We need an oil-injected screw compressor unit for our new workshop air package, about 3,000 a year. Customers are garages and small factories that run air all day at anything from 7 to 13 bar. The unit should bring its own oil tank and the valves that control air and oil. The package adds a 26 kW motor (service factor 1.15), air filter, separator can, cooler and solenoid valve. We can set the drive ratio for each pressure. I want at least 4.4 m³/min at 7 bar and 3 m³/min at 13 bar, and 20,000 hours from the bearings at 13 bar.

It has to fit in 950 mm along the shaft, 560 wide and 620 high, and weigh no more than 260 kg with oil. The drive hub is 35 mm bore with a 10 x 8 x 50 key. The air filter takes four M10 on a 112 mm square. The separator can screws onto M60 x 2: wet air enters it through a ring 90 to 134 mm across, dry air comes back down the middle. Air outlet is G1, both cooler hoses G3/4, the solenoid's lines G1/4 and G1/8, and the isolators M12.

Plant rooms get cold in winter, so water mustn't collect in the oil. Oil must circulate even when the customer's main is empty, and the main mustn't blow back through us at a stop. Pressure should be gone within four minutes of stopping. A fitter must be able to change the shaft seal and service the valves without opening the oil tank. This is a mid-price product: cost matters, but leaks and callbacks matter more. We're a foundry and machine shop, and we have no dedicated machine for milling or grinding screw rotors.

## Design

**What the brief fixes**

The motor gives 26 x 1.15 = 29.9 kW. I estimate 73 N m at 7 bar and 3,900 rpm (29.8 kW), and 100 N m at 13 bar and 2,800 rpm (29.3 kW). The higher pressure therefore sizes shaft and bearings, the higher speed sizes the flow. With the separator's pressure drop the tank sees 13.6 bar. A tenth more gives the vessel's rating and the safety valve's setting, 15 bar.

**1. One casting for rotors and oil tank**

The alternative is a bare rotor block beside a separate tank. The block is about 520 mm long and a tank about 285, so 800 of the 950 mm is gone before any pipe. It would just fit. But discharge, oil feed and oil return then run outside, with six joints to leak, and the tank needs its own feet. I put rotor bores, intake chamber, tank, dome and oil galleries in one ductile iron housing. Walls are about 12 to 15 mm, and the floor is 20 because it is wide and flat. The dome is rounder: 1.5 x 141 / 15 = 14 MPa, plus bending in its 36 mm straights, which is still to be worked out. The price is a difficult casting with many cores.

**2. Rotors large enough to run slowly**

A 120 mm male with four lobes drives a 95 mm female with five flutes, at 84 mm centres and in bores 222 long. A flute pair closes at about 347 cm³, so 4 x 0.347 x 3,900 gives 5.4 m³/min trapped. Tip speed is 24.5 m/s. A 100 mm male of the same proportions displaces 58% as much. It would need 6,700 rpm, and a 48 mm seal track would run at 17 m/s instead of 10.

The discharge port opens at about 75 cm³, a volume ratio of 4.6. That suits the lower pressures. At 13 bar the flute opens to higher pressure, and I accept the extra work there.

**3. End gaps set by grinding rings, not the housing**

The discharge end leaks most, so the rotors run 0.05 mm off that wall. Ball bearings (7308 and 7205) hold them there against the gas. Roller bearings (NJ208 and NJ2205) take the radial load, and their ribs stop the rotors 0.03 mm off the wall the other way. Rings before and between the bearings are ground at assembly, so the housing needs no hundredths in depth. Plain roller bearings at the inlet let the shafts grow with heat.

The female's discharge journal is the tight spot. An estimated 300 N m on 32 mm gives 32 x 300,000 / (π x 32³) = 93 MPa, so it has a 3 mm fillet. The notch effect and the steel's fatigue limit have yet to be set against that.

**4. An intake valve that also closes at a stop**

A butterfly would need a separate check valve under the same 112 mm flange. A poppet does both jobs. Suction pulls it down 35 mm against a spring that just bears its weight. Control air under its 50 mm bore lifts it with 0.55 x 1,963 = 1,080 N at 5.5 bar, and backflow presses it onto the same seat. That control air escapes through a 2 mm jet in the crown, which also empties the tank.

**5. Separating oil inside the tank**

A lower pipe throws air and oil against the dome wall. An upper one takes air from the top of the dome to the separator. Both are 42 x 2.5 stainless tube. At 7 bar and about 80 °C, an estimated 4.9 m³/min of intake air moves through them at about 11 m/s. The lobes pulse at 187 to 260 Hz, so one pipe gets a stay and the other two gussets and a thick foot.

Oil stands at z = 105, below the injection hole at 108.6, so the rotors stay dry at rest. Tank pressure drives the oil, and no pump is needed.

**6. Pressure and temperature before delivery**

A spring-loaded piston keeps the outlet shut until 5.5 bar. On the plate's 37 mm sealing circle that is 0.55 x 1,075 = 590 N, from a 520 N spring plus seal drag. A screw sets it. The check plate under the piston drops alone when the main pushes back.

A wax-driven sleeve sends cold oil straight back and opens the cooler's port between 55 and 70 °C. Warm oil keeps water as vapour.

**7. A seal that comes out from the front**

The lip seal sits in a carrier behind a circlip, with two M5 puller threads. It runs on a hardened, replaceable sleeve.

**Making**

- Housing and front cover: sand cast in ductile iron, parted at the rotor axes or along the cover's flange, then machined, tested with water and painted. The tank's sides and the front flanges are drafted from the parting, and most ports have a faced boss.
- Rotors: 42CrMo4, turned; journals, tips and discharge faces ground. The flanks are ball-milled on five axes, as we have no rotor machine.
- Tank cover, bearing cap, retainer, pipe feet: laser cut from plate, which needs no pattern. The first three are ground on both faces.
- Valve parts, nozzles, plugs: turned from aluminium, brass or free-cutting steel. Fits that must run true are cut in one holding.
- Pipes: bent from tube and welded to their feet. Springs: coiled from wire.
- Gaskets: die cut from aramid sheet.
- Bought: bearings, shaft nuts, shaft seal, circlips, O-rings, PTFE rings, wax element, oil filter, safety valve, sight glass, plugs and screws.

**Assembly**

1. Take only a housing and a front cover that have held water at 21.5 bar. Wash and dry them, then fit nozzles and gallery plugs.
2. Shrink the inlet inner rings and seal sleeve onto the shafts. Slide the male in from the front and screw the female in along its lobes.
3. Through the tank opening, fit spacers, roller bearings, ground rings, ball bearings, retainer and nuts. Prove the end gap with a dial gauge.
4. Fit dowels, front cover with the inlet bearings' outer rings, inlet plate and O-ring, then seal carrier, circlip and key.
5. Bolt on the bearing cap. Tilt in the upper pipe, then the lower one.
6. Close the tank with eight M12. About 70,000 mm² at 15 bar is 105 kN, 13 kN a screw.
7. Fit intake valve, outlet valve and thermostat, then filter, fittings and plugs. Fill, turn by hand, leak test and run.

**Check against the brief**

- 4.4 m³/min at 7 bar: to be tested. It needs 81% of the trapped volume.
- 3 m³/min at 13 bar: to be tested. 2,800 rpm traps 3.9, so it needs 77%.
- Motor power: to be tested. The estimate at 7 bar leaves only 0.1 kW. A belt's usual 3% loss takes 0.9 kW, so the speed must come down by about 3% there and 1% at 13 bar, and the flows then need 84% and 78% of the trapped volume.
- 20,000 hours: to be tested. The female's NJ2205 is the shortest-lived. At an estimated 3.45 kN and 2,240 rpm, (39 / 3.45)^(10/3) million turns is about 24,000 hours of basic life. But 300 N m at the rotor face, 66 mm from that bearing's middle, means 4.5 kN, and only 10,000 hours if it is steady. The load must be settled before release, and a larger bearing fitted if the higher one holds.
- Size: met, 847 x 500 x 552 mm against 950 x 560 x 620, over shaft end, screw heads, oil filter and dome plug.
- 260 kg: met. The budget was 208 kg with oil. The castings as shaped bring it to about 229 dry and 235 filled.
- Interfaces: met as listed: 35 mm shaft and key, M10 on 112 mm, M60 x 2 in a 90 to 134 mm ring, G1, two G3/4, G1/4, G1/8 and M12.
- Water in the oil: to be tested in a cold room. The tank must stay above the dew point, about 72 °C for saturated 20 °C air at 13 bar; its temperature needs a heat balance.
- Oil circulation into an empty main: to be tested, with the opening pressure set by its screw.
- No blow-back: to be tested. Check plate and poppet both close against it.
- Pressure gone in four minutes: to be tested; estimated at 140 to 170 seconds.
- Service without opening the tank: met for seal, intake valve, outlet valve and thermostat. The thermostat lies below the oil level, so the oil must be drained first. The separator's oil-return valve unscrews from above once the can is off.
- 3,000 a year: missed on the rotors. I estimate 15 and 13 hours of flank milling a pair, so 28 x 3,000 = 84,000 machine hours. Volume needs a rotor miller and grinder, or bought flanks.
- Mid-price: not costed. Rotors, castings and bearings need prices first.

Two more weak spots. The lobes are unhardened and see an estimated 200 MPa, or 380 if one carries everything, close to where soft steel pits. Their load share must be calculated, and the flanks nitrided if one can carry it all. The flat-sided tank peaks at an estimated 115 MPa in its corners, so the iron's grade must be named and shown to allow it, and the first castings need a pressure test. A hidden casting flaw could burst any later one, so every machined housing is also blanked off, filled with water and held at 1.43 x 15 = 21.5 bar, before paint can hide a leak. One that leaks or cracks is scrapped. The front cover is cast too and bears the tank's pressure at a stop, so each one gets the same test.

design.py (build123d, millimetres) builds the pieces and their assembly, and ends with product, the parts list, where each made piece names the folder of its shop programs. Its other words: bodies: what moves as one, the first standing still; joins: how the copies of a body hold; joints: a tree, each at 0 in the pose drawn; after: joints that move first; holds_by: the pair that keeps a setting, or hand, or load; stops: copies that meet at the end of a range; couples: gears, screws, belts and cables; springs: their two ends; order: each copy with the way it comes from, and how far; show: about six seconds of the product at work; part_of: the larger machine; yearly: how many are made in a year; spec: the ratings, loads, sizes and flows of such a product; turn: leaves its place by turning; drives: what moves each axis; tools: tool points with their payload; fills: oil, gas, sand, potting or vacuum in a vessel, not drawn. Part 1 of 4:

FILE: design.py
import cmath
import functools
import math

from build123d import *


# Integrated oil-injected twin-screw airend, 26 kW. It delivers at 7 to 13 bar, with 13.6 in the sump at most;
# the housing is rated for 15 bar, a tenth more, and there the safety valve opens.
# x runs along the rotors from the front joint face, y = 0 is the middle of intake, sump and dome.

RATED_BAR, OPENING_BAR, TORQUE, FEMALE_TORQUE = 15, 5.5, 100, 14

# Threads: major diameter, pitch
M4, M5, M8, M10, M12, M16 = (4, 0.7), (5, 0.8), (8, 1.25), (10, 1.5), (12, 1.75), (16, 2)
M8F, M10F, M12F, M16F, M20F, M25F, M40F, M42F = (8, 1), (10, 1), (12, 1.5), (16, 1.5), (20, 1.5), (25, 1.5), (40, 1.5), (42, 1.5)
M56F, M60F, M100F = (56, 2), (60, 2), (100, 1.5)
G18, G14, G12, G34, G1 = (9.728, 0.907), (13.157, 1.337), (20.955, 1.814), (26.441, 1.814), (33.249, 2.309)  # ISO 228
UNF34 = (19.05, 1.588)
M4_CLEAR, M8_CLEAR, M10_CLEAR, M12_CLEAR, M4_SINK = 4.5, 9, 11, 13.5, 9
PX, NX, PY, NY, PZ, NZ = (1, 0, 0), (-1, 0, 0), (0, 1, 0), (0, -1, 0), (0, 0, 1), (0, 0, -1)
BLEND, DRAFT = 4, 1.2  # cast fillets; draft from the parting at the rotor axes
SEAT_FIT = 0.01  # k5 bearing seats; the inlet bearings' outer rings are pressed into K7
DRILL_POINT = 0.3  # of its diameter
FINE_EDGE, EDGE, LEAD_IN, RELIEF = 0.3, 0.5, 1, (2.3, 2.5)  # chamfers; a thread's relief: under its diameter, width
EDGE_BREAK = 0.4  # on machined edges that a hand meets
GLAND = (4.8, 4)  # groove for an O-ring cord of 3: under the bore's diameter, width
ON_END = (Align.CENTER, Align.CENTER, Align.MIN)

# Rotors
AXIS_Z, CENTRES = 154, 84
MALE, FEMALE = (CENTRES / 2, AXIS_Z), (-CENTRES / 2, AXIS_Z)  # y, z
MALE_D, FEMALE_D, BORE_L = 120, 95, 222
LOBES, FLUTES, WRAP = 4, 5, 300
LOBE_FLANK, LOBE_TIP, LOBE_HEEL = 28, 4, 3  # radii of the asymmetric profile
LOBE_GAP, INLET_GAP, END_GAP = 0.1, 0.2, 0.05  # the lobes run unhardened in oil, at about 200 MPa
# Journals, shoulders, tips and discharge faces are ground to size. The flanks, which a rotor grinder would grind, are milled to size on five axes
LOBE_PHASE = 10  # the male's first lobe stands so far past the mesh at the inlet
PITCH_R = CENTRES * LOBES / (LOBES + FLUTES)
MALE_LEAD = (BORE_L - INLET_GAP - END_GAP) * 360 / WRAP
FEMALE_LEAD = -MALE_LEAD * FLUTES / LOBES
MALE_JOURNAL, FEMALE_JOURNAL, JOURNAL_GAP = 50, 32, 0.2
JOURNAL_FILLET = 3  # at the discharge face, where the female bears 300 N m of rotating bending
JOURNAL_GROOVE = (249, 2, 0.6)  # carries the oil that seals a journal: x, radius, depth
SHAFT_D, SHAFT_END, SHAFT_SHOULDER = 35, -148, -84
KEY_B, KEY_H, KEY_L, KEY_DEEP = 10, 8, 50, 5  # DIN 6885 A, for the package's pulley or coupling
KEY_X = (SHAFT_END + SHAFT_SHOULDER) / 2
CENTRE_DEEP = 6  # 60 degree centres

# Bearings: bore, outside, width, rolling element, count; an NJ also has its inner track and the rib on it.
# The nut clamps both inner rings and the spacer between them against the rotor's shoulder, and the retainer clamps the outer rings.
# The ball bearing holds the rotor against the gas, at END_GAP. The NJ's rib stops it the other way, END_FLOAT further on.
# Basic life at 13 bar: NJ2205 24,000 h (90,000 at 7 bar), 7308 42,000 h, the others over 50,000 h
NU208, NU205 = (40, 80, 18, 10, 15), (25, 52, 15, 6.8, 14)
NJ208, B7308 = (40, 80, 18, 11, 14, 49.5, 54), (40, 90, 23, 15.1, 12)
NJ2205, B7205 = (25, 52, 18, 7.5, 13, 31.5, 34.7), (25, 52, 15, 8.4, 12)
DISCHARGE_BEARINGS = [(MALE, NJ208, B7308), (FEMALE, NJ2205, B7205)]
ROLLER_RIB, ROLLER_PLAY, END_FLOAT = 3.5, 0.05, 0.02  # a rib's width; under the rollers; between their ends and the NJ's rib
SPACER_T, SPACER_PLAY, SHOULDER_H = 2, 0.6, 4.5  # the shim between an NJ's outer ring and the housing's shoulder
INNER_SPACER_PLAY, INNER_SPACER_UNDER = 0.1, 1  # on its seat; under the NJ's track, so that the rollers pass over it
MALE_INLET_X, FEMALE_INLET_X = -26, -22  # outer faces of the inlet bearings
MALE_CLIP, FEMALE_CLIP = (83.5, 2.65, 2.5, 7, 3), (55, 2.15, 2, 4.7, 2.5)  # DIN 472: groove, its width, thickness, breadth, plier holes
STUB_END, STUB_CLIP = FEMALE_INLET_X - 4, (23.9, 1.3, 1.14, 2.4)  # a ring without lugs, which the rollers, with 31.5 under them, pass over: groove, its width, thickness, breadth
OIL_RING_X, BEARING_END, TAIL_X = 297, 328, 346
THRUST_PLAY, THRUST_STEP = 3, 0.5  # round and behind the ball bearings' outer rings, which bear only on their oil rings, so that the rollers take all the radial load
OIL_HOLE_D, OIL_RING_PLAY, OIL_RING_WALL, OIL_GROOVE = 0.8, 0.03, 4.5, (3, 3)  # one hole gives each discharge bearing set 1.1 l/min; the groove: under the outside, width
MALE_NUT, FEMALE_NUT = (M40F, 58, 14), (M25F, 38, 12)  # thread, outside, width
RETAINER_T, RETAINER_LIP, RETAINER_PLAY = 7.5, 4, 0.5
RETAINER_NIP = 0.1  # both stacks of outer rings stand so far over the chamber's floor, so that the retainer's screws, at 12 N m, clamp each with over 10 kN
NUT_FLOOR = BEARING_END - RETAINER_NIP
RETAINER_SCREWS = [(-10, 188), (-10, 140), (97, AXIS_Z), (-74, 168)]  # each ring lies between them
NUT_BORES, SCREW_BAYS = [(MALE, 94), (FEMALE, 62), ((-5, 180), 68)], list(zip(RETAINER_SCREWS[1:], (18, 22, 20)))
NUT_ROOM = NUT_BORES + SCREW_BAYS  # bores that make the bearing chamber

# Shaft seal
SLEEVE_D, SLEEVE_END, SLEEVE_FIT = 48, -82, 0.03  # the inlet bearing's rollers, with 49.5 under them, pass over it
SLEEVE_NECK = (44, 4)  # at its inner end, for a puller's claws: diameter, length
SLEEVE_LEAD = (4, 1.5)  # leads the lip on: length, rise
SEAL_OD, SEAL_W = 62, 8  # sizes of DIN 3760; at a stop it bears the sump's pressure
CARRIER_D, CARRIER_X, CARRIER_L, CARRIER_PLAY = NU208[1], -60, 14, 0.06  # it shares the bearing's bore
# The O-ring passes the wider mouth and its circlip's groove untouched, and is squeezed on a cone after ISO 3601-2
CARRIER_ENTRY_D, CARRIER_CLIP, CARRIER_LEAD, CARRIER_LEAD_ANGLE = 82, (85.5, 2.65, 2.5, 7, 3), 3, 15  # the circlip: DIN 472
CARRIER_LEAD_D = CARRIER_D + 2 * CARRIER_LEAD * math.tan(math.radians(CARRIER_LEAD_ANGLE))
CARRIER_MOUTH, CARRIER_FLOOR, CARRIER_SEAL_Z = SLEEVE_D + 3, 13, 6
PULLER_CIRCLE, PULLER_THREAD, PULLER_DRILL = 61, 7, 10  # two blind M5 in its face draw the carrier out, inside the circlip
SKIRT_D, SKIRT_BORE, SKIRT_HOLES = 77, 71, (5, 26, 4)  # locates the outer ring; its oil holes: diameter, place, count

# Front cover
FRONT_T, FLANGE_T, HUMP_X, NOSE_X, NOSE_D = 18, 34, -40, -68, 112
NOSE_MOUTH_D, NOSE_MOUTH_DEEP = 94, 2
FRONT_PARTING, HUMP, HUMP_R = -16, ((-40, 146), 43), 64  # the hump's circle over the female's bearing, and its radius round the male's
INLET_PORT_DEEP, INLET_PORT_LOW, INLET_PORT_OUT, INLET_PORT_IN = 10, 124, (51, 62), (32, 46)  # radii round the female and the male
# A plate let into the joint face parts the closed flutes' ends from the bearing bores
INLET_PLATE, INLET_PLATE_R = [(-26, 93), (8, 93), (16, 126), (16, 166), (-40, 166), (-40, 124)], 6
INLET_PLATE_T, INLET_PLATE_DEEP, INLET_PLATE_PLAY = 3.75, 3.8, 0.2  # its recess: depth, play all round
INLET_PLATE_BITES, INLET_PLATE_SCREWS = [(MALE, 71), (FEMALE, 46)], [(-18, 102), (0, 101)]  # the bites lie just under the rotors' roots
BOX_Y, BOX_Z = -134, 74
FRONT_SIDE, FLANGE_LEAN = BOX_Y - 1, 3.5
FRONT_OUTLINE = [(FRONT_SIDE, BOX_Z), (-100, 56), (10, 41), (60, 44), (150, 66), (179, 100), (179, 203), (124, 265), (18, 265), (8, 247), (-70, 247), (FRONT_SIDE, 200)]
FRONT_SCREWS = [(85, 241), (160, 188), (152, 92), (19, 57), (-112, 84), (-116, 186), (-48, 230)]
FRONT_DOWELS, DOWEL_D, DOWEL_L = [(150, 217), (-88, 212)], 8, 24
DOWEL_DEEP, DOWEL_SLOT = DOWEL_L / 2 + 1, DOWEL_D + 1  # the cover takes the first dowel in a reamed hole, the second in a slot that points at the first
FRONT_SEAL_R = (60, 84)  # O-ring round the female and the male bore
CORD, CORD_GROOVE_W, CORD_GROOVE_DEEP = 4, 5.2, 3.1
FEED_X, FEED_BOSS_Z, FEED_JET_D, FEED_SLOPE = -30, 57, 2, 30  # oil to the seal and both inlet bearings
PRIMING, PRIMING_SLOPE, PRIMING_SINK = (-43, 0, 197), 18, 4  # the drilling through which the seal is oiled before the first start
PRIMING_BLOCK, FEED_RIB, LABEL_STRIP = (-12, 52, 165, 221, 6), (28, 56, FEED_BOSS_Z, 110, 5), (-114, -104, 108, 168, 4)  # from y, to y, from z, to z, corner
PRIMING_BLOCK_H, FEED_RIB_H, LABEL_STRIP_H, DOWEL_BOSS = 46, 48, 4, (17, 2)  # the boss: diameter, height
UPPER_LUG, LOWER_LUG = (-8, 12, 200, 262, 5), (-92, -48, 41, 64, 7)  # for the machining clamps
UPPER_LUG_H, LOWER_LUG_H = (21, 6), (13, 12)  # before and behind the parting

# Intake
INTAKE_X, INTAKE_Z, INTAKE_SQUARE, INTAKE_D = 86, 330, 112, M100F[0]
TOWER, TOWER_BULGE = [(225, 1, 160, 94), (INTAKE_Z, 6, 157, 77)], 11  # z, front, back, half width
TOWER_SHOULDER = [(-4, 284), (18, INTAKE_Z)]
CHAMBER_FLOOR, CHAMBER_ROOF = 241, 317
CHAMBER = [(CHAMBER_FLOOR, 79, 134), (285, 79, 132), (CHAMBER_ROOF, 89, 114)]  # z, middle, diameter
DUCT_SECTION = [(BOX_Y, BOX_Z), (152, BOX_Z), (152, 232), (62, 307), (-72, 307), (BOX_Y, 200)]
DUCT_SIDE = [(16, 20), (43, 20), (138, 192), (138, 340), (16, 340)]  # its back wall slants with the flutes
DUCT_LOW, DUCT_TOP, PEDESTAL = 122, 282, 56
NEAR_DUCT = [(-120, DUCT_LOW), (-120, 197), (-71, DUCT_TOP), (-38, DUCT_TOP), (-38, CHAMBER_FLOOR), (-PEDESTAL, CHAMBER_FLOOR), (-PEDESTAL, 160), (-70, DUCT_LOW)]
FAR_DUCT = [(138, DUCT_LOW), (138, 226), (72, DUCT_TOP), (38, DUCT_TOP), (38, CHAMBER_FLOOR), (PEDESTAL, CHAMBER_FLOOR), (PEDESTAL, 160), (75, DUCT_LOW)]
DUCT_ROOM_SIDE = [(125, 290), (FLANGE_T, 290), (FLANGE_T, 176), (17, 158), (17, 112)]  # steps back behind the cover's screws
NEAR_CUT_OFF, FAR_CUT_OFF = [(36, 112), (91, 140), (125, 200)], [(52, 112), (125, 208)]  # the ducts' back walls shut a flute at 347 of its 356 cm3
POPPET_D, POPPET_Z, POPPET_STROKE, POPPET_AF, POPPET_TURN = 96, 223, 35, 60, 10
POPPET_SHOULDER, POPPET_NECK, POPPET_TOP, POPPET_ROOF = 40, 54, 67, 60  # heights above its foot
POPPET_SCORE, POPPET_CROWN = (12, 1.5, 1), (4, 2)  # the ring on its skirt: height, width, depth; the hexagon's chamfer: run, rise
# Head and skirt clamp the O-ring by a tenth in a groove between them. The cone cuts off its corner, and leaves a mouth of 2.2 for the cord of 3
POPPET_JOINT, POPPET_RIM, POPPET_GLAND, POPPET_CORD = 41.8, 42.9, (83, 90, 2.7), 3  # heights of the groove's floor and outer lip; its root, outside and height
POPPET_THREAD, POPPET_SLEEVE_D, POPPET_SKIRT_BORE, POPPET_SKIRT_ROOF = (56, 1.5), 54, 91, 34.5  # the skirt screws onto the head's sleeve
POPPET_EYE, POPPET_DIMPLE = (32, 1.5), (16, 3.5)  # on its top: diameter, height or depth
POPPET_WAIST = (58, 3.5)  # under the hexagon: diameter, height
BLOW_DOWN_D = 2  # the jet in its crown lets the control air, and with it the sump, down to the air filter's side in 140 to 170 s
GUIDE_D, GUIDE_H, GUIDE_FLOOR, GUIDE_POCKET, GUIDE_AIR_D = 50, 58, 5, 11.5, 6
ARBOR_D, ARBOR_BORE, ARBOR_L, ARBOR_COLLAR = 8.4, 5, 42, (GUIDE_POCKET - 0.1, 2)  # the tube in the poppet's slender spring; its collar: diameter, height
GUIDE_PINS, GUIDE_SPIGOT, PISTON_PLAY = (34, 5, 6), 10, 0.08  # for a pin spanner: circle, diameter, depth
GUIDE_RING, GUIDE_RING_Z, GROOVE_PLAY = (GUIDE_D, 2, 3), 50, 0.1  # PTFE piston ring: bore, thickness, width
GUIDE_RING_BACK = 0.3  # room behind the ring, so that it floats and never binds the poppet when hot
SEAT_RING_D, SEAT_RING_BORE, SEAT_RING_LIP, SEAT_RING_FLARE = 104, 82, 2, 2  # the valve's upper seat, screwed in against 12 kN of back pressure
SEAT_RING_PINS = (91, 4, 3)  # for a pin spanner: circle, diameter, depth
SEAT_RING_H = INTAKE_Z - POPPET_Z - POPPET_SHOULDER - POPPET_STROKE - 1
SEAT_RING_BAND, SEAT_RING_SKIRT, SEAT_D = INTAKE_Z - CHAMBER_ROOF + 2, 97.5, POPPET_D - 2
CONTROL_PORT, CONTROL_RIB_D = (INTAKE_X, -138, 210), 19
VENT_PORT, TEST_PORT = (-3, 58, 294), (0, 0, 305)  # the first takes a throttled branch of the control air, which feeds the idling rotors

# Rotor case and separator seat
CASE_NEAR, CASE_FAR, CASE_LOW, CASE_TOP = -109, 122, 92, 237
CASE_FRONT, CASE_KNEE_Z, CASE_R, RIB_LOW = 20, 108, 40, 64
CASE_BELLY = [(-81, CASE_LOW), (-79, 60), (-36, 60), (-33, 79), (25, 79), (28, RIB_LOW), (56, RIB_LOW), (60, 79)]  # a rib round each oil gallery
DECK_Z, DECK_X, DECK_BACK, DECK_CORNER = 288, 209, 351, (112, 20)  # the far corner: y, radius
DECK_LOW, DECK_NEAR, DECK_FAR = 222, -34, 100
SEPARATOR, SEPARATOR_D = (275, 78), 164
SEPARATOR_GROOVE, SEPARATOR_BOSS, SEPARATOR_BORE, SEPARATOR_BOSS_Z, SEPARATOR_FLOOR, SEPARATOR_FLAT = 134, 90, M60F[0] - M60F[1], 281, 256, 332
SEPARATOR_BEAK, SEPARATOR_LEAD, SEPARATOR_THREAD = ((238, 96), 10), 2, 18  # the boss runs out in a beak round the scavenge well
SEPARATOR_NECK, SEPARATOR_WELL = 38, (44, 211, 244)  # the dry air's way down; the cored well: diameter, floor, roof
GUTTER_D, GUTTER_Z = 44, 251  # round a collar under the thread; it catches the oil that runs down the separator's spigot
SCAVENGE, SCAVENGE_WELL_D = (245, 93), 11  # the well is open to thread and gutter, inside the round land of 79 to 90 on which the separator seals
SCAVENGE_SINK, SCAVENGE_DRAIN_Z = 33, 168
AIR_PIT = (SEPARATOR_FLAT - 14, 26, 42, 6)  # in the groove's floor: x, length, width, corner
AIR_GALLERY_X, AIR_GALLERY_Z, AIR_GALLERY_W, AIR_GALLERY_H, AIR_GALLERY_R = 256, 227, 50, 30, 13
AIR_GALLERY_Y, AIR_PATH_D, AIR_PATH_BEND = (-20, SEPARATOR[1] - 2), 28, 30
AIR_PATH = [(AIR_GALLERY_X, -8, AIR_GALLERY_Z), (252, -26, 210), (237, -92, 211), (232, -114, 167), (194, -129, 169)]  # keeps 11 of iron to bore, drain and skin
LIFT_HOLE = (322, -14, DECK_Z)  # as near the centre of mass as the separator allows

# Sump and dome
WALL, SUMP_HALF, SUMP_LOW, SUMP_TOP, SUMP_FRONT, SUMP_BACK = 13, 165, 14, 285, 339, 658
FLOOR_T, BILGE_R, EAVES_R, END_R = 20, 38, 28, 7  # the flat floor bears the most pressure, and is thicker; inside radii at floor, roof and both ends
SUMP_RIB = (8, 34, 8)  # before each side screw: height, width of its crest, run of its flanks
SUMP_DRAFT = 2.5  # each side leans in so far from the parting at the rotor axes
SUMP_CORNERS = (7, 25)  # outside radii at floor and roof
BACK_X, BACK_T, BACK_FLANGE_X, BACK_Z = 668, 19, 636, 158
BACK_OUTLINE, BACK_FLANGE = [(168, 70), (88, 154)], [(SUMP_HALF, 73), (88, 154)]  # a quarter of the eight-sided cover, and of its flange
BACK_OPENING, BACK_OPENING_DEEP = [(142, 60), (73, 132)], 40
BACK_LUG_ROOT = 2  # the chamfer mill runs through these corners
BACK_SCREWS = [(sy * y, sz * z) for y, z in [(151, 55), (78, 135)] for sy in (1, -1) for sz in (1, -1)]
BACK_EAR, BACK_LUG_R, BACK_SEAL_OUT, BACK_PORT_Z = 24, 22, 9, 118
DOME_X, DOME_R, DOME_TOP_R, DOME_SIDE, DOME_WALL = 511, 141, 132, 18, 15
DOME_LOW, DOME_SHOULDER, DOME_KNUCKLE, DOME_CROWN, DOME_BOSS_Z, DOME_BOSS_D = 250, 508, 32, 537, 545, 70
LEGS, LEG_X, LEG_SIZE = [-113, 159], 31, (44, 30, 6)
PADS, PAD_X, PAD_SIZE = [-102, 102], 606, (44, 40, 6)
FLOOR_PAD, FLOOR_PAD_AT = (5, 40, 52, 10), (PAD_X - 2, 92)  # the floor is thicker over the feet: height, length, width, corner; x, y
OIL_LEVEL = 105  # under the injection hole and all jets, so that the rotors stay dry at rest

# Bearing cap and pipes
CAP_X, CAP_T, CAP_RECESS = 355, 14, 4
GASKET_T = 0.8
CAP_BACK = CAP_X + GASKET_T + CAP_T
FOOT_X = CAP_BACK + GASKET_T
CAP_OUTLINE = [(-104, 136), (-99, 164), (-58, 216), (8, 267), (76, 267), (116, 226), (116, 104), (60, 80), (-62, 80), (-90, 104)]
CAP_SCREWS, STAY_SCREW = [(-88, 147), (103, 113)], (-48, 203)
PIPE_D, PIPE_WALL, PIPE_BEND, PORT_D, WELD_GAP = 42, 2.5, 50, 34, 0.2
RISER_PORT, TAKE_OFF_PORT = (-11, 107), (52, 240)
RISER = (58, 269, 62, -57)  # reach from its gasket, height, spout, the spout's bearing from +x
TAKE_OFF = (75, 236, 69, -77)
FOOT_T, FOOT_R, FOOT_EAR_R, FOOT_EARS = 5, 27, 10, [(-34, -10), (34, -10)]
# A thick foot and a gusset on each side lift the take-off pipe's first mode to 350 Hz or more; the lobes pass at 187 to 260
TAKE_OFF_FOOT, TAKE_OFF_FOOT_T = [(-32, -62), (62, -62), (49, -4), (22, FOOT_R), (-22, FOOT_R), (-49, -4), (-49, -18)], 8
TAKE_OFF_EARS = [(-38, -10), (38, -10), (48, -50)]
GUSSET, GUSSET_T = [(TAKE_OFF_FOOT_T, -57), (26, -57), (TAKE_OFF[0], 20), (TAKE_OFF[0], 100), (58, 100), (32, 22), (TAKE_OFF_FOOT_T, 22)], 5
GUSSET_NOTCH = (26, 10)  # a slot about its edge clears the weld round the pipe
RISER_SCREWS, TAKE_OFF_SCREWS = [[(y + a, z + b) for a, b in ears] for (y, z), ears in ((RISER_PORT, FOOT_EARS), (TAKE_OFF_PORT, TAKE_OFF_EARS))]
FOOT_SCREWS = RISER_SCREWS + TAKE_OFF_SCREWS
STAY_T, STAY_Z, STAY_Y = 4, 229, (-60, 1)  # the stay keeps the riser's first mode a fifth above the lobes' 260 Hz
STAY_REACH, STAY_LOW, STAY_TIP_Y = 51, 190, -36
# The port lies in the end wall alone. It opens when a flute has shrunk to 75 cm3, a volume ratio of 4.6; the tongue between its horns covers the next suction flute
DISCHARGE_PORT = [(4, 147), (9, 134), (25, 119), (10, 118), (-8, 122.5), (-19, 114.5), (-35, 128), (-27, 132), (-18.5, 144), (-15, 131), (-9, 127), (-2, 133)]
DISCHARGE_FROM, DISCHARGE_TO, DISCHARGE_R = BORE_L - 8, BORE_L + 18, 2.5
COLLECTOR, COLLECTOR_FROM, COLLECTOR_TO = [(-33, 130), (-21, 100), (-1, 100), (19, 122), (8, 130)], BORE_L + 10, BORE_L + 34  # leads from the port down to the round duct
DISCHARGE_DUCT = BORE_L + 21

# Minimum pressure valve
MPV, MPV_LOW, MPV_SEAT_Z, MPV_TOP = (192, -129), 119, 196, 258
LUG_PLAN = [(149, -72), (149, -172), (222, -172), (262, -112), (262, -72)]
MPV_WELL_D, MPV_SEAT_D, MPV_ROOM_D, MPV_STROKE = 40, 32, 50, 7
MPV_WELL_Z, LUG_R = (MPV_LOW + 12, MPV_SEAT_Z - 11), 22
PLATE_D, PLATE_T, PLATE_RECESS_D, PLATE_RECESS_DEEP, STEM_D, STEM_L = 42, 6, 39.6, 1.5, 10, 14
PLATE_HOLE = ((0, 0, PLATE_RECESS_DEEP), PZ, (M5, 10), (M5[0] - M5[1], 13))
DISC_D, DISC_ROOT, DISC_HUB_D, DISC_HUB_H, DISC_BORE = 36, 32, 16, 3, 5.1  # its bevel and the recess make a dovetail for the O-ring
PISTON_D, PISTON_H, PISTON_BORE, PISTON_SEAL_Z, PISTON_GAP = 38, 38, 30, 27.5, 0.3
PISTON_GLAND = (3.5, 2.7)  # squeezes its cord of 2 by an eighth, for little drag: under the bore's diameter, width
SLIDE_RING, SLIDE_RINGS_Z = (PISTON_D, 1.5, 4), (17.5, 33.5)  # keep the piston from tipping: bore, thickness, width
STEM_PLAY, PILOT_H, PILOT_PLAY = 0.1, (5, 4), 1  # the spring's pilots on piston and plate
PISTON_Z = MPV_SEAT_Z + PLATE_T
BONNET_SKIRT, BONNET_H, BONNET_ROOF, SPRING_PLATE_T = 44, 64, 52, 5
BONNET_D, BONNET_FLANGE, BONNET_AF, BONNET_HEX_H, BONNET_ROOM_D = 68, 7, 46, 18, 34
BONNET_SPIGOT_D, BONNET_SPIGOT_L, BONNET_GROOVE, BONNET_THREAD = 60, 7, (56, 3.4), (10, 20)  # its O-ring lies in the spigot, above the thread
BONNET_SKIRT_D, BONNET_CORNERS, BONNET_CAP_D, BONNET_CHAMFER, BONNET_LEAD, BONNET_PLAY = 46, 52, 44, (2, 3), 3, 0.1  # chamfers of its cap and hexagon
BONNET_VENT, PISTON_VENT = ((0, 22, 36), NY, (2, 8)), ((0, -PISTON_D / 2, 22.5), PY, (2, PISTON_D / 2))  # of the spring's room and the stem's bore
OUTLET = (MPV[0], -176, 216)
AIR_TAP = (*OUTLET[:2], 164)  # dry air from under the seat, for the package's gauge and, through its solenoid valve, the control port

# Oil circuit
WELL, WELL_D, WELL_LOW, WELL_SHOULDER = (276, -111), 92, 32, 150
WELL_PLUG, WELL_PLUG_SEAT_D, WELL_PLUG_SINK = (268, -165, 66), 33, 17
WELL_FLAT = (-153, 100, 6)  # runs up from the plug: y, top, corner
WELL_BULB, WELL_BULB_R = (279, -107), 29  # the round end of its room
WELL_ROOM = [(278, -135), (336, -135), (336, -99), (324, -99), (324, -86), (278, -86)]
FILLER, FILLER_D, FILLER_NECK_Z, FILLER_BORE = (*WELL, MPV_TOP), 58, 186, 32
TRAP, TRAP_D = (278, -104), 44
MANIFOLD_X = 283
MANIFOLD_TOP, WINDOW_Z = 164, 96
WINDOW, WINDOW_SIZE = (-122, WINDOW_Z + 22), (22, 34, 8)  # from the well to the sump
SUMP_SIDE = [(MANIFOLD_X + 1, WELL_LOW + 4), (SUMP_FRONT + 19, -14), (700, -14), (700, 340), (SUMP_FRONT + 1, 340), (SUMP_FRONT - 3, MANIFOLD_TOP), (MANIFOLD_X - 2, MANIFOLD_TOP)]  # trims the front of sump and manifold
THERMOSTAT = (327, -167, 71)
OVAL_T, OVAL_R, OVAL_EAR_R, OVAL_SCREWS = 8, 33, 12, [-38, 38]
THERMO_D, THERMO_STOP_Y, THERMO_Y, THERMO_L, THERMO_STROKE = 32, -104, -140, 60, 13
THERMO_WEB, THERMO_WEB_T, THERMO_FLOOR_Y, THERMO_HOLES = 48, 6, -19, (19, 5, 8)
THERMO_TRAVEL = THERMO_STROKE + 4  # the wax goes on swelling in hotter oil
THERMO_PLAY, STOP_PLAY, STOP_STEM, STOP_LAND = 0.06, 0.1, 10, 24
WAX_COLLAR = THERMO_Y + THERMO_WEB - THERMO_STOP_Y
# The sleeve's waist slides from the hot port to the cooled one. Both streams mix in it, and pass its windows and web before they reach the wax
BYPASS_Y, COOLED_Y, THERMO_PORT_D, RETURN_Z = -116, -92, 12, 34
THERMO_WAIST = (25, BYPASS_Y - THERMO_PORT_D / 2 - THERMO_Y, COOLED_Y + THERMO_PORT_D / 2 - THERMO_STROKE - THERMO_Y)  # root, from, to
THERMO_BORE, THERMO_WINDOWS = 22, (8, 6)  # the windows: diameter, count
PICK_UP_Z, PICK_UP_X, PICK_UP_SIZE = 44, 316, (22, 14, 5)  # a cored mouth at the sump's floor feeds the hot port, 48 under the running oil level
FILTER, FILTER_D, FILTER_L, FILTER_RECESS = (298, 172, 76), 96, 142, 8
NIPPLE_BORE, NIPPLE_AF, NIPPLE_CORNERS, NIPPLE_HEX_H, NIPPLE_FOOT, NIPPLE_THREAD = 13, 24, 27, 6, 14, (9, 26)
NEAR_GALLERY, FAR_GALLERY, JET_X = (-56, FILTER[2]), (MALE[0], 80), 301
JET_D, JET_L, JET_TOPS = 5, 52, (117, 131, 150, 132)  # feeds to both bearing sets and both journals
NOZZLE_BOSS, JOURNAL_BOSS = (141, 38), (JOURNAL_GROOVE[0], 21)  # x, underside
NOZZLE_Z, NOZZLE_L, NOZZLE_THREAD = 86, 16, 10  # both nozzles seat on their cones
OIL_NOZZLE, NOZZLE_JET_L, NOZZLE_SOCKET = (M12F, 6, 5), 2, 4  # thread, bore and socket, jet
SCAVENGE_L, SCAVENGE_BORE, SCAVENGE_SEAT, SCAVENGE_SEAT_Z, SCAVENGE_BALL = 30, 5.5, 3, 10, 5  # the nozzle holds strainer, check ball and jet
SCAVENGE_SOCKET, SCAVENGE_LIFT, STRAINER_Z = 5, 1.5, 5.5
STRAINER_COLLAR, STRAINER_L, STRAINER_FIT = (4.6, 1), 3, 0.08  # the collar: diameter, height
SCAVENGE_JET_D, SCAVENGE_JET_L, SCAVENGE_JET_FIT, SCAVENGE_STEM_D, SCAVENGE_CROSS = 0.8, 4, 0.04, 2.8, (1.2, 2)  # its cross hole: diameter, height over the shoulder
SCAVENGE_TIP_D = 7  # as the drilling below it
SCAVENGE_END = SCAVENGE_L + DRILL_POINT * (M10F[0] - M10F[1] - SCAVENGE_TIP_D)
SCAVENGE_BALL_Z = SCAVENGE_SEAT_Z + math.sqrt(SCAVENGE_BALL ** 2 - SCAVENGE_SEAT ** 2) / 2
# The bearing chamber drains at the foot of each bearing set, up into a flute that has just closed: x and y of the upright drilling, its foot and its head
FEMALE_DRAIN, MALE_DRAIN = (272, -68, 132, 172), (262, 82, 119, 186)
DRAIN_MOUTH_D, DRAIN_FOOT_D, DRAIN_D = 18, 8, 6
DRAIN_SEAT_D, DRAIN_SEAT_Z, DRAIN_SEAT_SINK = 14, 84, 10  # a flat for the male drain's plug in the slanting belly
COOLER_OUT, COOLER_IN = (420, 170, 52), (276, 110, RETURN_Z)
SIGHT_GLASS, PROBE_PORT, SAFETY_VALVE = (480, 170, OIL_LEVEL), (400, 170, 165), (380, -126, 294)

# Springs: wire, outside, active coils, free length, fitted length
POPPET_SPRING = (0.6, 10.2, 58, 260, POPPET_ROOF - GUIDE_FLOOR)  # 4.4 to 5.3 N bear the poppet's 3.7, also if 10% weak: it cracks at 2 mbar and lies on its stop from 4
PRESSURE_SPRING = (5, 32, 7, 71.3, 60)  # 520 N; with the seals' drag and rebound the valve opens at 590
PILOT_D = PRESSURE_SPRING[1] - 2 * PRESSURE_SPRING[0] - PILOT_PLAY
CHECK_SPRING = (0.8, 9, 7, 24, PISTON_BORE - STEM_L)
THERMO_SPRING = (2.2, 26.5, 6, 90, THERMO_FLOOR_Y - THERMO_Y - THERMO_WEB - THERMO_WEB_T)
SCAVENGE_SPRING = (0.3, 4.6, 8, 15, 13.1)

# Screw plugs after DIN 908: thread, length, collar, its height, socket, its depth; and the ring DIN 7603 under each
PLUG_M42, RING_M42 = (M42F, 24, 49, 5, 22, 10.5), (42.3, 49, 2)
FILLER_NECK, FILLER_PILOT_D = (38, 7), 41.5  # the filler plug's neck: diameter, end; the pilot centres its ring
FILLER_VENT = (4, 1.8)  # a groove through its thread hisses once the ring lifts, while all threads hold: width, depth
PLUG_G34, RING_G34 = (G34, 16, 32, 4, 12, 9), (27.3, 32, 2)
PLUG_G12, RING_G12 = (G12, 14, 26, 4, 10, 7.5), (21.2, 26, 1.5)
PLUG_G14, RING_G14 = (G14, 12, 18, 3, 6, 7), (14.2, 18, 1.5)
RING_G1 = (33.3, 39, 2)


def seat(at, way, out=0):
    """A place whose z points along way, out further on."""
    return Location(Plane(Vector(at) + Vector(way) * out, z_dir=way))


def across(x):
    """The plane square to the rotors at x; its own axes are y and z."""
    return Plane.YZ.offset(x)


def side(y):
    """The upright plane along the rotors at y; its own axes are x and z, and it faces -y."""
    return Plane.XZ.offset(-y)


def level(z):
    return Plane.XY.offset(z)


def rounded(points, radius):
    with BuildSketch() as outline:
        with BuildLine():
            FilletPolyline(*points, radius=radius, close=True)
        make_face()
    return outline.sketch


def pear(a, ra, b, rb):
    """Two circles and the tangents between them."""
    a, b = complex(*a), complex(*b)
    ways = [cmath.rect(1, cmath.phase(b - a) + s * math.acos((ra - rb) / abs(b - a))) for s in (-1, 1)]
    p, q, r, s = [(v.real, v.imag) for v in (a + ra * ways[0], b + rb * ways[0], b + rb * ways[1], a + ra * ways[1])]
    far, near = b + rb * (b - a) / abs(b - a), a - ra * (b - a) / abs(b - a)
    with BuildSketch() as outline:
        with BuildLine():
            Line(p, q)
            ThreePointArc(q, (far.real, far.imag), r)
            Line(r, s)
            ThreePointArc(s, (near.real, near.imag), p)
        make_face()
    return outline.sketch


def octagon(quarter):
    half = quarter + [(-y, z) for y, z in reversed(quarter)]
    return half + [(-y, -z) for y, z in half]


def turned(*points):
    """The body of a half section, given as (diameter, z)."""
    with BuildPart() as body:
        with BuildSketch(Plane.XZ):
            with BuildLine():
                Polyline(*[(d / 2, z) for d, z in points], close=True)
            make_face()
        revolve(axis=Axis.Z)
    return body.part


def barrel(d, low, high, mode=Mode.ADD, top_d=None):
    """Adds a round step about z to the piece that is being built, or bores one; with top_d it is a cone."""
    with Locations((0, 0, low)):
        if top_d is None:
            Cylinder(d / 2, high - low, align=ON_END, mode=mode)
        else:
            Cone(d / 2, top_d / 2, high - low, align=ON_END, mode=mode)


def bore(d, low, high, top_d=None):
    barrel(d, low, high, Mode.SUBTRACT, top_d)


def recess(root, low, high, outside=200):
    """Turns a groove in the piece that is being built."""
    add(turned((root, low), (outside, low), (outside, high), (root, high)), mode=Mode.SUBTRACT)


def rims(*circles):
    """The round edges about z of the piece that is being built, each given as (diameter, z)."""
    return [edge for edge in edges().filter_by(GeomType.CIRCLE) if any(abs(2 * edge.radius - d) + abs(edge.arc_center - Vector(0, 0, z)) < 1e-4 for d, z in circles)]


def flats(across_flats, low, high, turn=0):
    """Mills a hexagon on the piece that is being built."""
    with BuildSketch(level(low), mode=Mode.PRIVATE) as waste:
        Circle(across_flats)
        RegularPolygon(across_flats / 2, 6, major_radius=False, rotation=turn, mode=Mode.SUBTRACT)
    extrude(waste.sketch, high - low, dir=PZ, mode=Mode.SUBTRACT)


def boss(at, way, d, length, edge=1.5):
    """A drafted round boss whose face lies at a point and looks along way."""
    return seat(at, way) * turned((0, 0), (d - 2 * edge, 0), (d, -edge), (d + length * 0.07, -length), (0, -length))


def core_d(thread):
    return thread[0] - thread[1]


def tapped(thread, deep, drilled=0):
    """The steps of a blind tapped hole; its drill may run on further."""
    return (thread, deep), (core_d(thread), drilled or deep + 2 * thread[1])


def drills(holes):
    """The metal that holes take away. A hole is its mouth, its way and its steps: (diameter or thread, depth)."""
    bodies = []
    for at, way, *steps in holes:
        outline, start, core, drilled = [(0, 0)], 0, None, False
        for size, depth in steps:
            d = size[0] if isinstance(size, tuple) else size
            cone = DRILL_POINT * (outline[-1][0] - d) if drilled else 0  # a drill leaves its point
            drilled = d < DOWEL_D or d < 26 and (d == core or depth - start >= 3 * d)
            outline, start, core = outline + [(d, start + cone), (d, depth)], depth, core_d(size) if isinstance(size, tuple) else None
        point = DRILL_POINT * d if d < 26 and d == min(p[0] for p in outline[1:]) else 0
        bodies.append(seat(at, way) * turned(*outline, (0, start + point)))
    return bodies


def lead_ins(mouths):
    """The metal that chamfers take from the mouths of bores."""
    return [seat(at, way) * turned((0, 0), (d + 2 * size, 0), (d - 2, size + 1), (0, size + 1)) for at, way, d, size in mouths]


def thread(size, start, end, male=True):
    """A listed thread between two heights on the piece's z, or between two points."""
    start, end = [list(p) if isinstance(p, (tuple, Vector)) else [0, 0, p] for p in (start, end)]
    return {"male": male, "d": size[0], "pitch": size[1], "from": start, "to": end}


def threads_of(holes):
    return [thread(size, Vector(at) + Vector(way) * start, Vector(at) + Vector(way) * depth, male=False)
            for at, way, *steps in holes for (size, depth), start in zip(steps, [0] + [s[1] for s in steps]) if isinstance(size, tuple)]


def hollow(bodies, radius=BLEND):
    """Takes bodies out of the core that is being built, with a fillet round the cut."""
    add(bodies, mode=Mode.SUBTRACT)
    fillet(edges(Select.NEW), radius)


def blend(bodies, radius=BLEND):
    """Joins bodies to the casting that is being built, with a fillet round the joint."""
    add(bodies)
    fillet(edges(Select.NEW), radius)


# ---------------------------------------------------------------- housing

INTAKE_SCREWS = [(INTAKE_X + a * INTAKE_SQUARE / 2, b * INTAKE_SQUARE / 2) for a in (-1, 1) for b in (-1, 1)]
INTAKE_HOLE = ((INTAKE_X, 0, INTAKE_Z), NZ, (SEAT_RING_D + 0.2, SEAT_RING_LIP), (M100F, INTAKE_Z - CHAMBER_ROOF + 5))
THERMO_SHOULDER_Y = THERMO_Y + THERMO_L + THERMO_TRAVEL
SMALL_PLUG, LARGE_PLUG = (M8F, 8, 4), (M16F, 10, 8)  # taper plugs DIN 906: thread, length, socket
SMALL_PLUGS = [*[((JET_X, y, SUMP_LOW), PZ) for y in (MALE[0], FEMALE[0])], ((JOURNAL_BOSS[0], NEAR_GALLERY[0], JOURNAL_BOSS[1]), PZ), ((JOURNAL_BOSS[0], FAR_GALLERY[0], RIB_LOW), PZ)]
DRAIN_PLUGS = [((*FEMALE_DRAIN[:2], CASE_TOP), NZ), ((*MALE_DRAIN[:2], DRAIN_SEAT_Z + DRAIN_SEAT_SINK), PZ)]
LARGE_PLUGS = [((NOZZLE_BOSS[0], NEAR_GALLERY[0], NOZZLE_BOSS[1]), PZ), ((0, *NEAR_GALLERY), PX), ((THERMOSTAT[0], COOLED_Y, SUMP_LOW), PZ), ((THERMOSTAT[0], SUMP_HALF, RETURN_Z), NY),
               ((THERMOSTAT[0], BYPASS_Y, SUMP_LOW), PZ)]

# Bosses that are faced: face, way, diameter, length, edge
FILTER_BOSS = (FILTER, PY, 78, 34, 1.5)
PORT_BOSSES = [FILTER_BOSS, (SIGHT_GLASS, PY, 52, 12, 1.5), (COOLER_OUT, PY, 42, 14, 1.5), (PROBE_PORT, PY, 26, 12, 1.5), (COOLER_IN, NX, 36, 44, 1.5),
               (SAFETY_VALVE, PZ, 36, 15, 1.5), (VENT_PORT, NX, 26, 14, 1.5), (TEST_PORT, NX, 23, 18, 1), (CONTROL_PORT, NY, 22, 18, 1.5), (OUTLET, NY, 48, 16, 1.5), (AIR_TAP, NY, 26, 14, 1.5)]
DOME_BOSS = ((DOME_X, 0, DOME_BOSS_Z), PZ, DOME_BOSS_D, 16, 2)

HOUSING_HOLES = [
    # rotor bores, journals and discharge bearing seats
    ((0, *MALE), PX, (MALE_D + 2 * LOBE_GAP, BORE_L), (MALE_JOURNAL + JOURNAL_GAP, BEARING_END)),
    ((0, *FEMALE), PX, (FEMALE_D, BORE_L), (FEMALE_JOURNAL + JOURNAL_GAP, BEARING_END)),
    *[((BEARING_END, *axis), NX, (ball[1] + THRUST_PLAY, ball[2] + THRUST_STEP), (od, BEARING_END - OIL_RING_X + wide + SPACER_T), (od - 2 * SHOULDER_H, BEARING_END - OIL_RING_X + wide + SPACER_T + 1))
      for axis, (_, od, wide, *_), ball in DISCHARGE_BEARINGS],
    *[((CAP_X, *at), NX, (d, CAP_X - NUT_FLOOR)) for at, d in NUT_BORES],
    ((NUT_FLOOR, *RETAINER_SCREWS[0]), NX, *tapped(M8, 18)),
    *[((CAP_X, *at), NX, (d, CAP_X - NUT_FLOOR), *tapped(M8, CAP_X - NUT_FLOOR + 18)) for at, d in SCREW_BAYS],
    # the bearing chamber's drains
    *[((CAP_X, y, low), NX, (DRAIN_MOUTH_D, CAP_X - NUT_FLOOR), (DRAIN_FOOT_D, CAP_X - x + 5)) for x, y, low, _ in (FEMALE_DRAIN, MALE_DRAIN)],
    ((*MALE_DRAIN[:2], DRAIN_SEAT_Z), PZ, (DRAIN_SEAT_D, DRAIN_SEAT_SINK), *tapped(M8F, DRAIN_SEAT_SINK + 10, MALE_DRAIN[3] + 4 - DRAIN_SEAT_Z)),
    (*DRAIN_PLUGS[0], *tapped(M8F, 10, CASE_TOP - FEMALE_DRAIN[3] + 8), (DRAIN_D, CASE_TOP - FEMALE_DRAIN[2])),
    *[((BORE_L, y, high), PX, (DRAIN_D, x - BORE_L)) for x, y, _, high in (FEMALE_DRAIN, MALE_DRAIN)],
    # covers and feet
    *[((0, *at), PX, *tapped(M12, 20)) for at in FRONT_SCREWS],
    *[((0, *at), PX, (DOWEL_D, DOWEL_L / 2 + 0.2)) for at in FRONT_DOWELS],
    *[((BACK_X, y, BACK_Z + z), NX, *tapped(M12, 24)) for y, z in BACK_SCREWS],
    *[((CAP_X, *at), NX, *tapped(M10, 19)) for at in [*CAP_SCREWS, STAY_SCREW, *FOOT_SCREWS]],
    *[((THERMOSTAT[0], THERMOSTAT[1], THERMOSTAT[2] + z), PY, *tapped(M10, 19)) for z in OVAL_SCREWS],
    *[((LEG_X, y, 0), PZ, *tapped(M12, 24)) for y in LEGS],
    *[((PAD_X, y, 0), PZ, *tapped(M12, 18)) for y in PADS],
    (LIFT_HOLE, NZ, *tapped(M16, 28)),
    # intake
    *[((*at, INTAKE_Z), NZ, *tapped(M10, 16)) for at in INTAKE_SCREWS],
    INTAKE_HOLE,
    ((INTAKE_X, 0, CHAMBER_FLOOR), NZ, (POPPET_D + 1.5, CHAMBER_FLOOR - POPPET_Z)),
    ((INTAKE_X, 0, POPPET_Z), NZ, *tapped(M16F, 12.5)),
    (CONTROL_PORT, PY, *tapped(G18, 10, 80), (6, -CONTROL_PORT[1])),
    (VENT_PORT, PX, *tapped(G14, 14), (8, 75)),
    (TEST_PORT, PX, (G14, 32)),
    # separator seat, minimum pressure valve and outlet
    ((*SEPARATOR, SEPARATOR_BOSS_Z), NZ, *tapped(M60F, SEPARATOR_THREAD), (SEPARATOR_NECK, SEPARATOR_BOSS_Z - SEPARATOR_WELL[2] + BLEND)),
    ((CAP_X, *TAKE_OFF_PORT), NX, (PORT_D, CAP_X - SEPARATOR_FLAT + 6)),
    ((*SCAVENGE, SEPARATOR_BOSS_Z), NZ, (SCAVENGE_WELL_D, SCAVENGE_SINK), *tapped(M10F, SCAVENGE_SINK + NOZZLE_THREAD + 3, SCAVENGE_SINK + SCAVENGE_L), (SCAVENGE_TIP_D, 94), (5, SEPARATOR_BOSS_Z - SCAVENGE_DRAIN_Z + 3)),
    ((BORE_L, SCAVENGE[1], SCAVENGE_DRAIN_Z), PX, (4, SCAVENGE[0] - BORE_L)),
    ((*MPV, MPV_TOP), NZ, (BONNET_SPIGOT_D, BONNET_SPIGOT_L + 1), *tapped(M56F, BONNET_THREAD[1] + 1), (MPV_ROOM_D, MPV_TOP - MPV_SEAT_Z), (MPV_SEAT_D, MPV_TOP - MPV_SEAT_Z + 12)),
    (OUTLET, PY, (G1, 36)),
    (AIR_TAP, PY, *tapped(G14, 14), (8, 34)),
    # sump ports
    (DOME_BOSS[0], NZ, (M42F, 30)),
    (FILLER, NZ, *tapped(M42F, PLUG_M42[1] + 1)),
    (WELL_PLUG, PY, (WELL_PLUG_SEAT_D, WELL_PLUG_SINK), *tapped(G34, WELL_PLUG_SINK + 20, WELL_PLUG_SINK + 34)),
    (SAFETY_VALVE, NZ, (G12, 26)),
    (SIGHT_GLASS, NY, (G1, 32)),
    (PROBE_PORT, NY, (G14, 22)),
    (COOLER_OUT, NY, *tapped(G34, 18, 46)),
    # thermostat, cooler return and filter
    (THERMOSTAT, PY, (THERMO_D, THERMO_SHOULDER_Y - THERMOSTAT[1]), (28, THERMO_FLOOR_Y - THERMOSTAT[1]), (18, 150 - THERMOSTAT[1])),
    (COOLER_IN, PX, *tapped(G34, 17), (18, THERMOSTAT[0] - COOLER_IN[0] + 2)),
    (*LARGE_PLUGS[3], *tapped(M16F, 16, 145), (13, SUMP_HALF - COOLED_Y + 1)),
    *[(*plug, *tapped(M16F, 12), (THERMO_PORT_D, THERMOSTAT[2] - SUMP_LOW)) for plug in (LARGE_PLUGS[2], LARGE_PLUGS[4])],
    (FILTER, NY, (58, FILTER_RECESS), *tapped(M20F, FILTER_RECESS + 17), (16, 160), (14, FILTER[1] - NEAR_GALLERY[0] + 7)),
    ((FILTER[0] + 21, FILTER[1], THERMOSTAT[2]), NY, (13, 32)),
    # galleries, drilled in steps, and jets to bearings and journals
    (*LARGE_PLUGS[1], *tapped(M16F, 13), (14, 175), (13, FILTER[0])),
    ((0, *FAR_GALLERY), PX, (12, 116), (10, 214), (9, FILTER[0])),
    (*LARGE_PLUGS[0], (M16F, 13), (14.5, NOZZLE_Z - NOZZLE_BOSS[1]), *tapped(M12F, NOZZLE_Z - NOZZLE_BOSS[1] + NOZZLE_L - 2 * M12F[1]), (7, 78)),
    *[(at, way, *tapped(M8F, 10, top - at[2] - JET_L), (JET_D, top - at[2])) for (at, way), top in zip(SMALL_PLUGS, JET_TOPS)],
]

# Lead-ins for rotors, journals, bearings, separator and the bonnet's O-ring: mouth, way, bore, chamfer
HOUSING_LEAD_INS = [
    ((0, *MALE), PX, MALE_D + 2 * LOBE_GAP, LEAD_IN), ((0, *FEMALE), PX, FEMALE_D, LEAD_IN),
    *[((BORE_L, *axis), PX, journal + JOURNAL_GAP, JOURNAL_FILLET) for axis, journal in ((MALE, MALE_JOURNAL), (FEMALE, FEMALE_JOURNAL))],
    *[((BEARING_END - ball[2] - THRUST_STEP, *axis), NX, roller[1], EDGE) for axis, roller, ball in DISCHARGE_BEARINGS],
    ((*SEPARATOR, SEPARATOR_BOSS_Z), NZ, M60F[0], SEPARATOR_LEAD), ((*MPV, MPV_TOP), NZ, BONNET_SPIGOT_D, LEAD_IN),
]
# The faces and threads that lie bare until the package is built on have their edges broken
BARE_LEVELS = [0, MPV_TOP, SEPARATOR_BOSS_Z, DECK_Z, INTAKE_Z]
BARE_MOUTHS = [VENT_PORT, CONTROL_PORT, OUTLET, AIR_TAP, COOLER_OUT, COOLER_IN, LIFT_HOLE, *[(*at, INTAKE_Z) for at in INTAKE_SCREWS], *[(LEG_X, y, 0) for y in LEGS], *[(PAD_X, y, 0) for y in PADS]]


def cap_outline():
    return rounded(CAP_OUTLINE, 12)

def back_outline():
    with BuildSketch() as outline:
        add(rounded(octagon(BACK_OUTLINE), 8))
        with Locations(*BACK_SCREWS[:4]):
            Circle(BACK_LUG_R)
        offset(amount=BACK_LUG_ROOT)
        offset(amount=-BACK_LUG_ROOT)
    return outline.sketch


@functools.cache
def back_opening(grow=0):
    with BuildSketch() as opening:
        Polygon(*octagon(BACK_OPENING), align=None)
        with Locations(*BACK_SCREWS):
            Circle(BACK_EAR, mode=Mode.SUBTRACT)
        fillet(opening.vertices(), 12)
        if grow:
            offset(amount=grow)
    return opening.sketch


def oval_outline():
    with BuildSketch() as outline:
        for z in OVAL_SCREWS:
            add(pear((0, 0), OVAL_R, (0, z), OVAL_EAR_R))
    return outline.sketch


def dome(wall=0):
    """The dome's outside, or with a wall the room in it: two half turns with a short straight between them."""
    top = DOME_SHOULDER - 0.8 * wall
    with BuildSketch(Plane.XZ) as half:
        with BuildLine():
            Polyline((0, DOME_CROWN - wall), (0, DOME_LOW), (DOME_R + 2 - wall, DOME_LOW), (DOME_TOP_R - 1 - wall, top))
            TangentArc((0, DOME_CROWN - wall), (DOME_TOP_R - 1 - wall, top), tangent=(1, 0))
        make_face()
        fillet(half.vertices().sort_by(Axis.X)[-2], DOME_KNUCKLE - 0.6 * wall)
    with BuildPart() as body:
        revolve(Pos(0, DOME_SIDE) * half.sketch, Axis((0, DOME_SIDE, 0), PZ), 180)
        extrude(half.sketch, DOME_SIDE, dir=PY)
        extrude(mirror(half.sketch, Plane.YZ, mode=Mode.PRIVATE), DOME_SIDE, dir=PY)
        mirror(about=Plane.XZ)
    return Pos(DOME_X, 0) * body.part


def air_gallery():
    with BuildPart() as tube:
        with BuildLine() as path:
            FilletPolyline(*AIR_PATH, radius=AIR_PATH_BEND)
        with BuildSketch(Plane(AIR_PATH[0], z_dir=Vector(AIR_PATH[1]) - Vector(AIR_PATH[0]))):
            Circle(AIR_PATH_D / 2)
        sweep(path=path.line)
    return tube.part


def upright(plan, top, bottom, edge, taper=0, ease=fillet):
    """A plan carried down from top to bottom, its lower edge rounded."""
    with BuildPart() as body:
        extrude(level(top) * plan, top - bottom, dir=NZ, taper=taper)
        ease(body.faces().sort_by(Axis.Z)[0].edges(), edge)
    return body.part


def inlet_duct():
    with BuildPart() as duct:
        with BuildSketch(across(0)) as section:
            Polygon(*DUCT_SECTION, align=None)
            fillet(section.vertices().group_by(Axis.Y)[0], 8)
            fillet(section.vertices().filter_by_position(Axis.Y, AXIS_Z, INTAKE_Z), 24)
        extrude(amount=DECK_X)
        with BuildSketch(side(0)):
            add(rounded(DUCT_SIDE, 12))
        extrude(amount=200, both=True, mode=Mode.INTERSECT)
        fillet(duct.edges(Select.NEW), 6)
    return duct.part


def intake_tower():
    with BuildPart() as tower:
        for z, front, back, half in TOWER:
            corner = half - TOWER_BULGE
            with BuildSketch(level(z)) as plan:
                with BuildLine():
                    for way, x in ((1, front), (-1, back)):
                        ThreePointArc((front, way * corner), ((front + back) / 2, way * half), (back, way * corner))
                        Line((x, -corner), (x, corner))
                make_face()
                fillet(plan.vertices(), 12)
        loft(ruled=True)
        with BuildSketch(side(0)):
            Polygon(*TOWER_SHOULDER, *[(x, INTAKE_Z + 10) for x, _ in reversed(TOWER_SHOULDER)], align=None)
        extrude(amount=100, both=True, mode=Mode.SUBTRACT)
        fillet(tower.edges(Select.NEW).filter_by_position(Axis.Z, 0, INTAKE_Z - 0.1), 5)
    return tower.part


def rotor_case():
    with BuildPart() as case:
        with BuildSketch(across(CASE_FRONT)) as section:
            Polygon((CASE_NEAR + 1, CASE_LOW), *CASE_BELLY, (CASE_FAR - 1, CASE_KNEE_Z), (CASE_FAR, CASE_TOP), (CASE_NEAR, CASE_TOP), align=None)
            fillet(section.vertices().filter_by_position(Axis.Y, 0, CASE_LOW + 1), 6)
            fillet(section.vertices().filter_by_position(Axis.Y, CASE_KNEE_Z - 1, CASE_TOP + 1), CASE_R)
        extrude(amount=SUMP_FRONT + 10 - CASE_FRONT)
    return case.part


def sump_section():
    lean = SUMP_HALF - SUMP_DRAFT
    with BuildSketch() as section:
        Polygon((-lean, SUMP_LOW), (lean, SUMP_LOW), (SUMP_HALF, AXIS_Z), (lean, SUMP_TOP), (-lean, SUMP_TOP), (-SUMP_HALF, AXIS_Z), align=None)
        fillet(section.vertices().group_by(Axis.Y)[0], SUMP_CORNERS[0])
        fillet(section.vertices().group_by(Axis.Y)[-1], SUMP_CORNERS[1])
        fillet(section.vertices().filter_by_position(Axis.Y, AXIS_Z - 1, AXIS_Z + 1), 200)
    return section.sketch


def deck_plan():
    far, corner = DECK_CORNER
    with BuildSketch() as deck:
        Polygon((DECK_X, DECK_NEAR), (DECK_BACK, DECK_NEAR), (DECK_BACK, DECK_FAR), (DECK_X, DECK_FAR), align=None)
        fillet(deck.vertices().group_by(Axis.Y)[0].sort_by(Axis.X)[0], 12)
        fillet(deck.vertices().group_by(Axis.Y)[0].sort_by(Axis.X)[-1], 8)
        add(pear(SEPARATOR, SEPARATOR_D / 2, (DECK_BACK - corner, far), corner))
        fillet(deck.vertices().filter_by_position(Axis.X, DECK_X - 1, DECK_X + 1).sort_by(Axis.Y)[-1], 15)
    return deck.sketch


def filler_well():
    with BuildPart() as well:
        with BuildSketch(Plane.YZ) as half:
            Polygon((0, WELL_LOW), (WELL_D / 2 - 1, WELL_LOW), (WELL_D / 2 + 1, WELL_SHOULDER), (FILLER_D / 2 + 1.5, FILLER_NECK_Z), (FILLER_D / 2, FILLER[2]), (0, FILLER[2]), align=None)
            fillet(half.vertices().filter_by_position(Axis.X, 1, WELL_D).filter_by_position(Axis.Y, 0, FILLER_NECK_Z + 1), 9)
        revolve(axis=Axis.Z)
    return Pos(*WELL) * well.part


def sump_shell():
    """Sump, oil manifold, dome and filler well."""
    with BuildPart() as sump:
        with BuildSketch(side(0)):
            add(rounded(SUMP_SIDE, 14))
        extrude(amount=200, both=True)
        extrude(across(SUMP_BACK) * sump_section(), SUMP_BACK, dir=NX, mode=Mode.INTERSECT)
        fillet(sump.edges(Select.NEW), 6)
        fillet(sump.faces().sort_by(Axis.X)[-1].edges(), BLEND)
        blend(dome(), 10)
        blend(filler_well(), 6)
    return sump.part
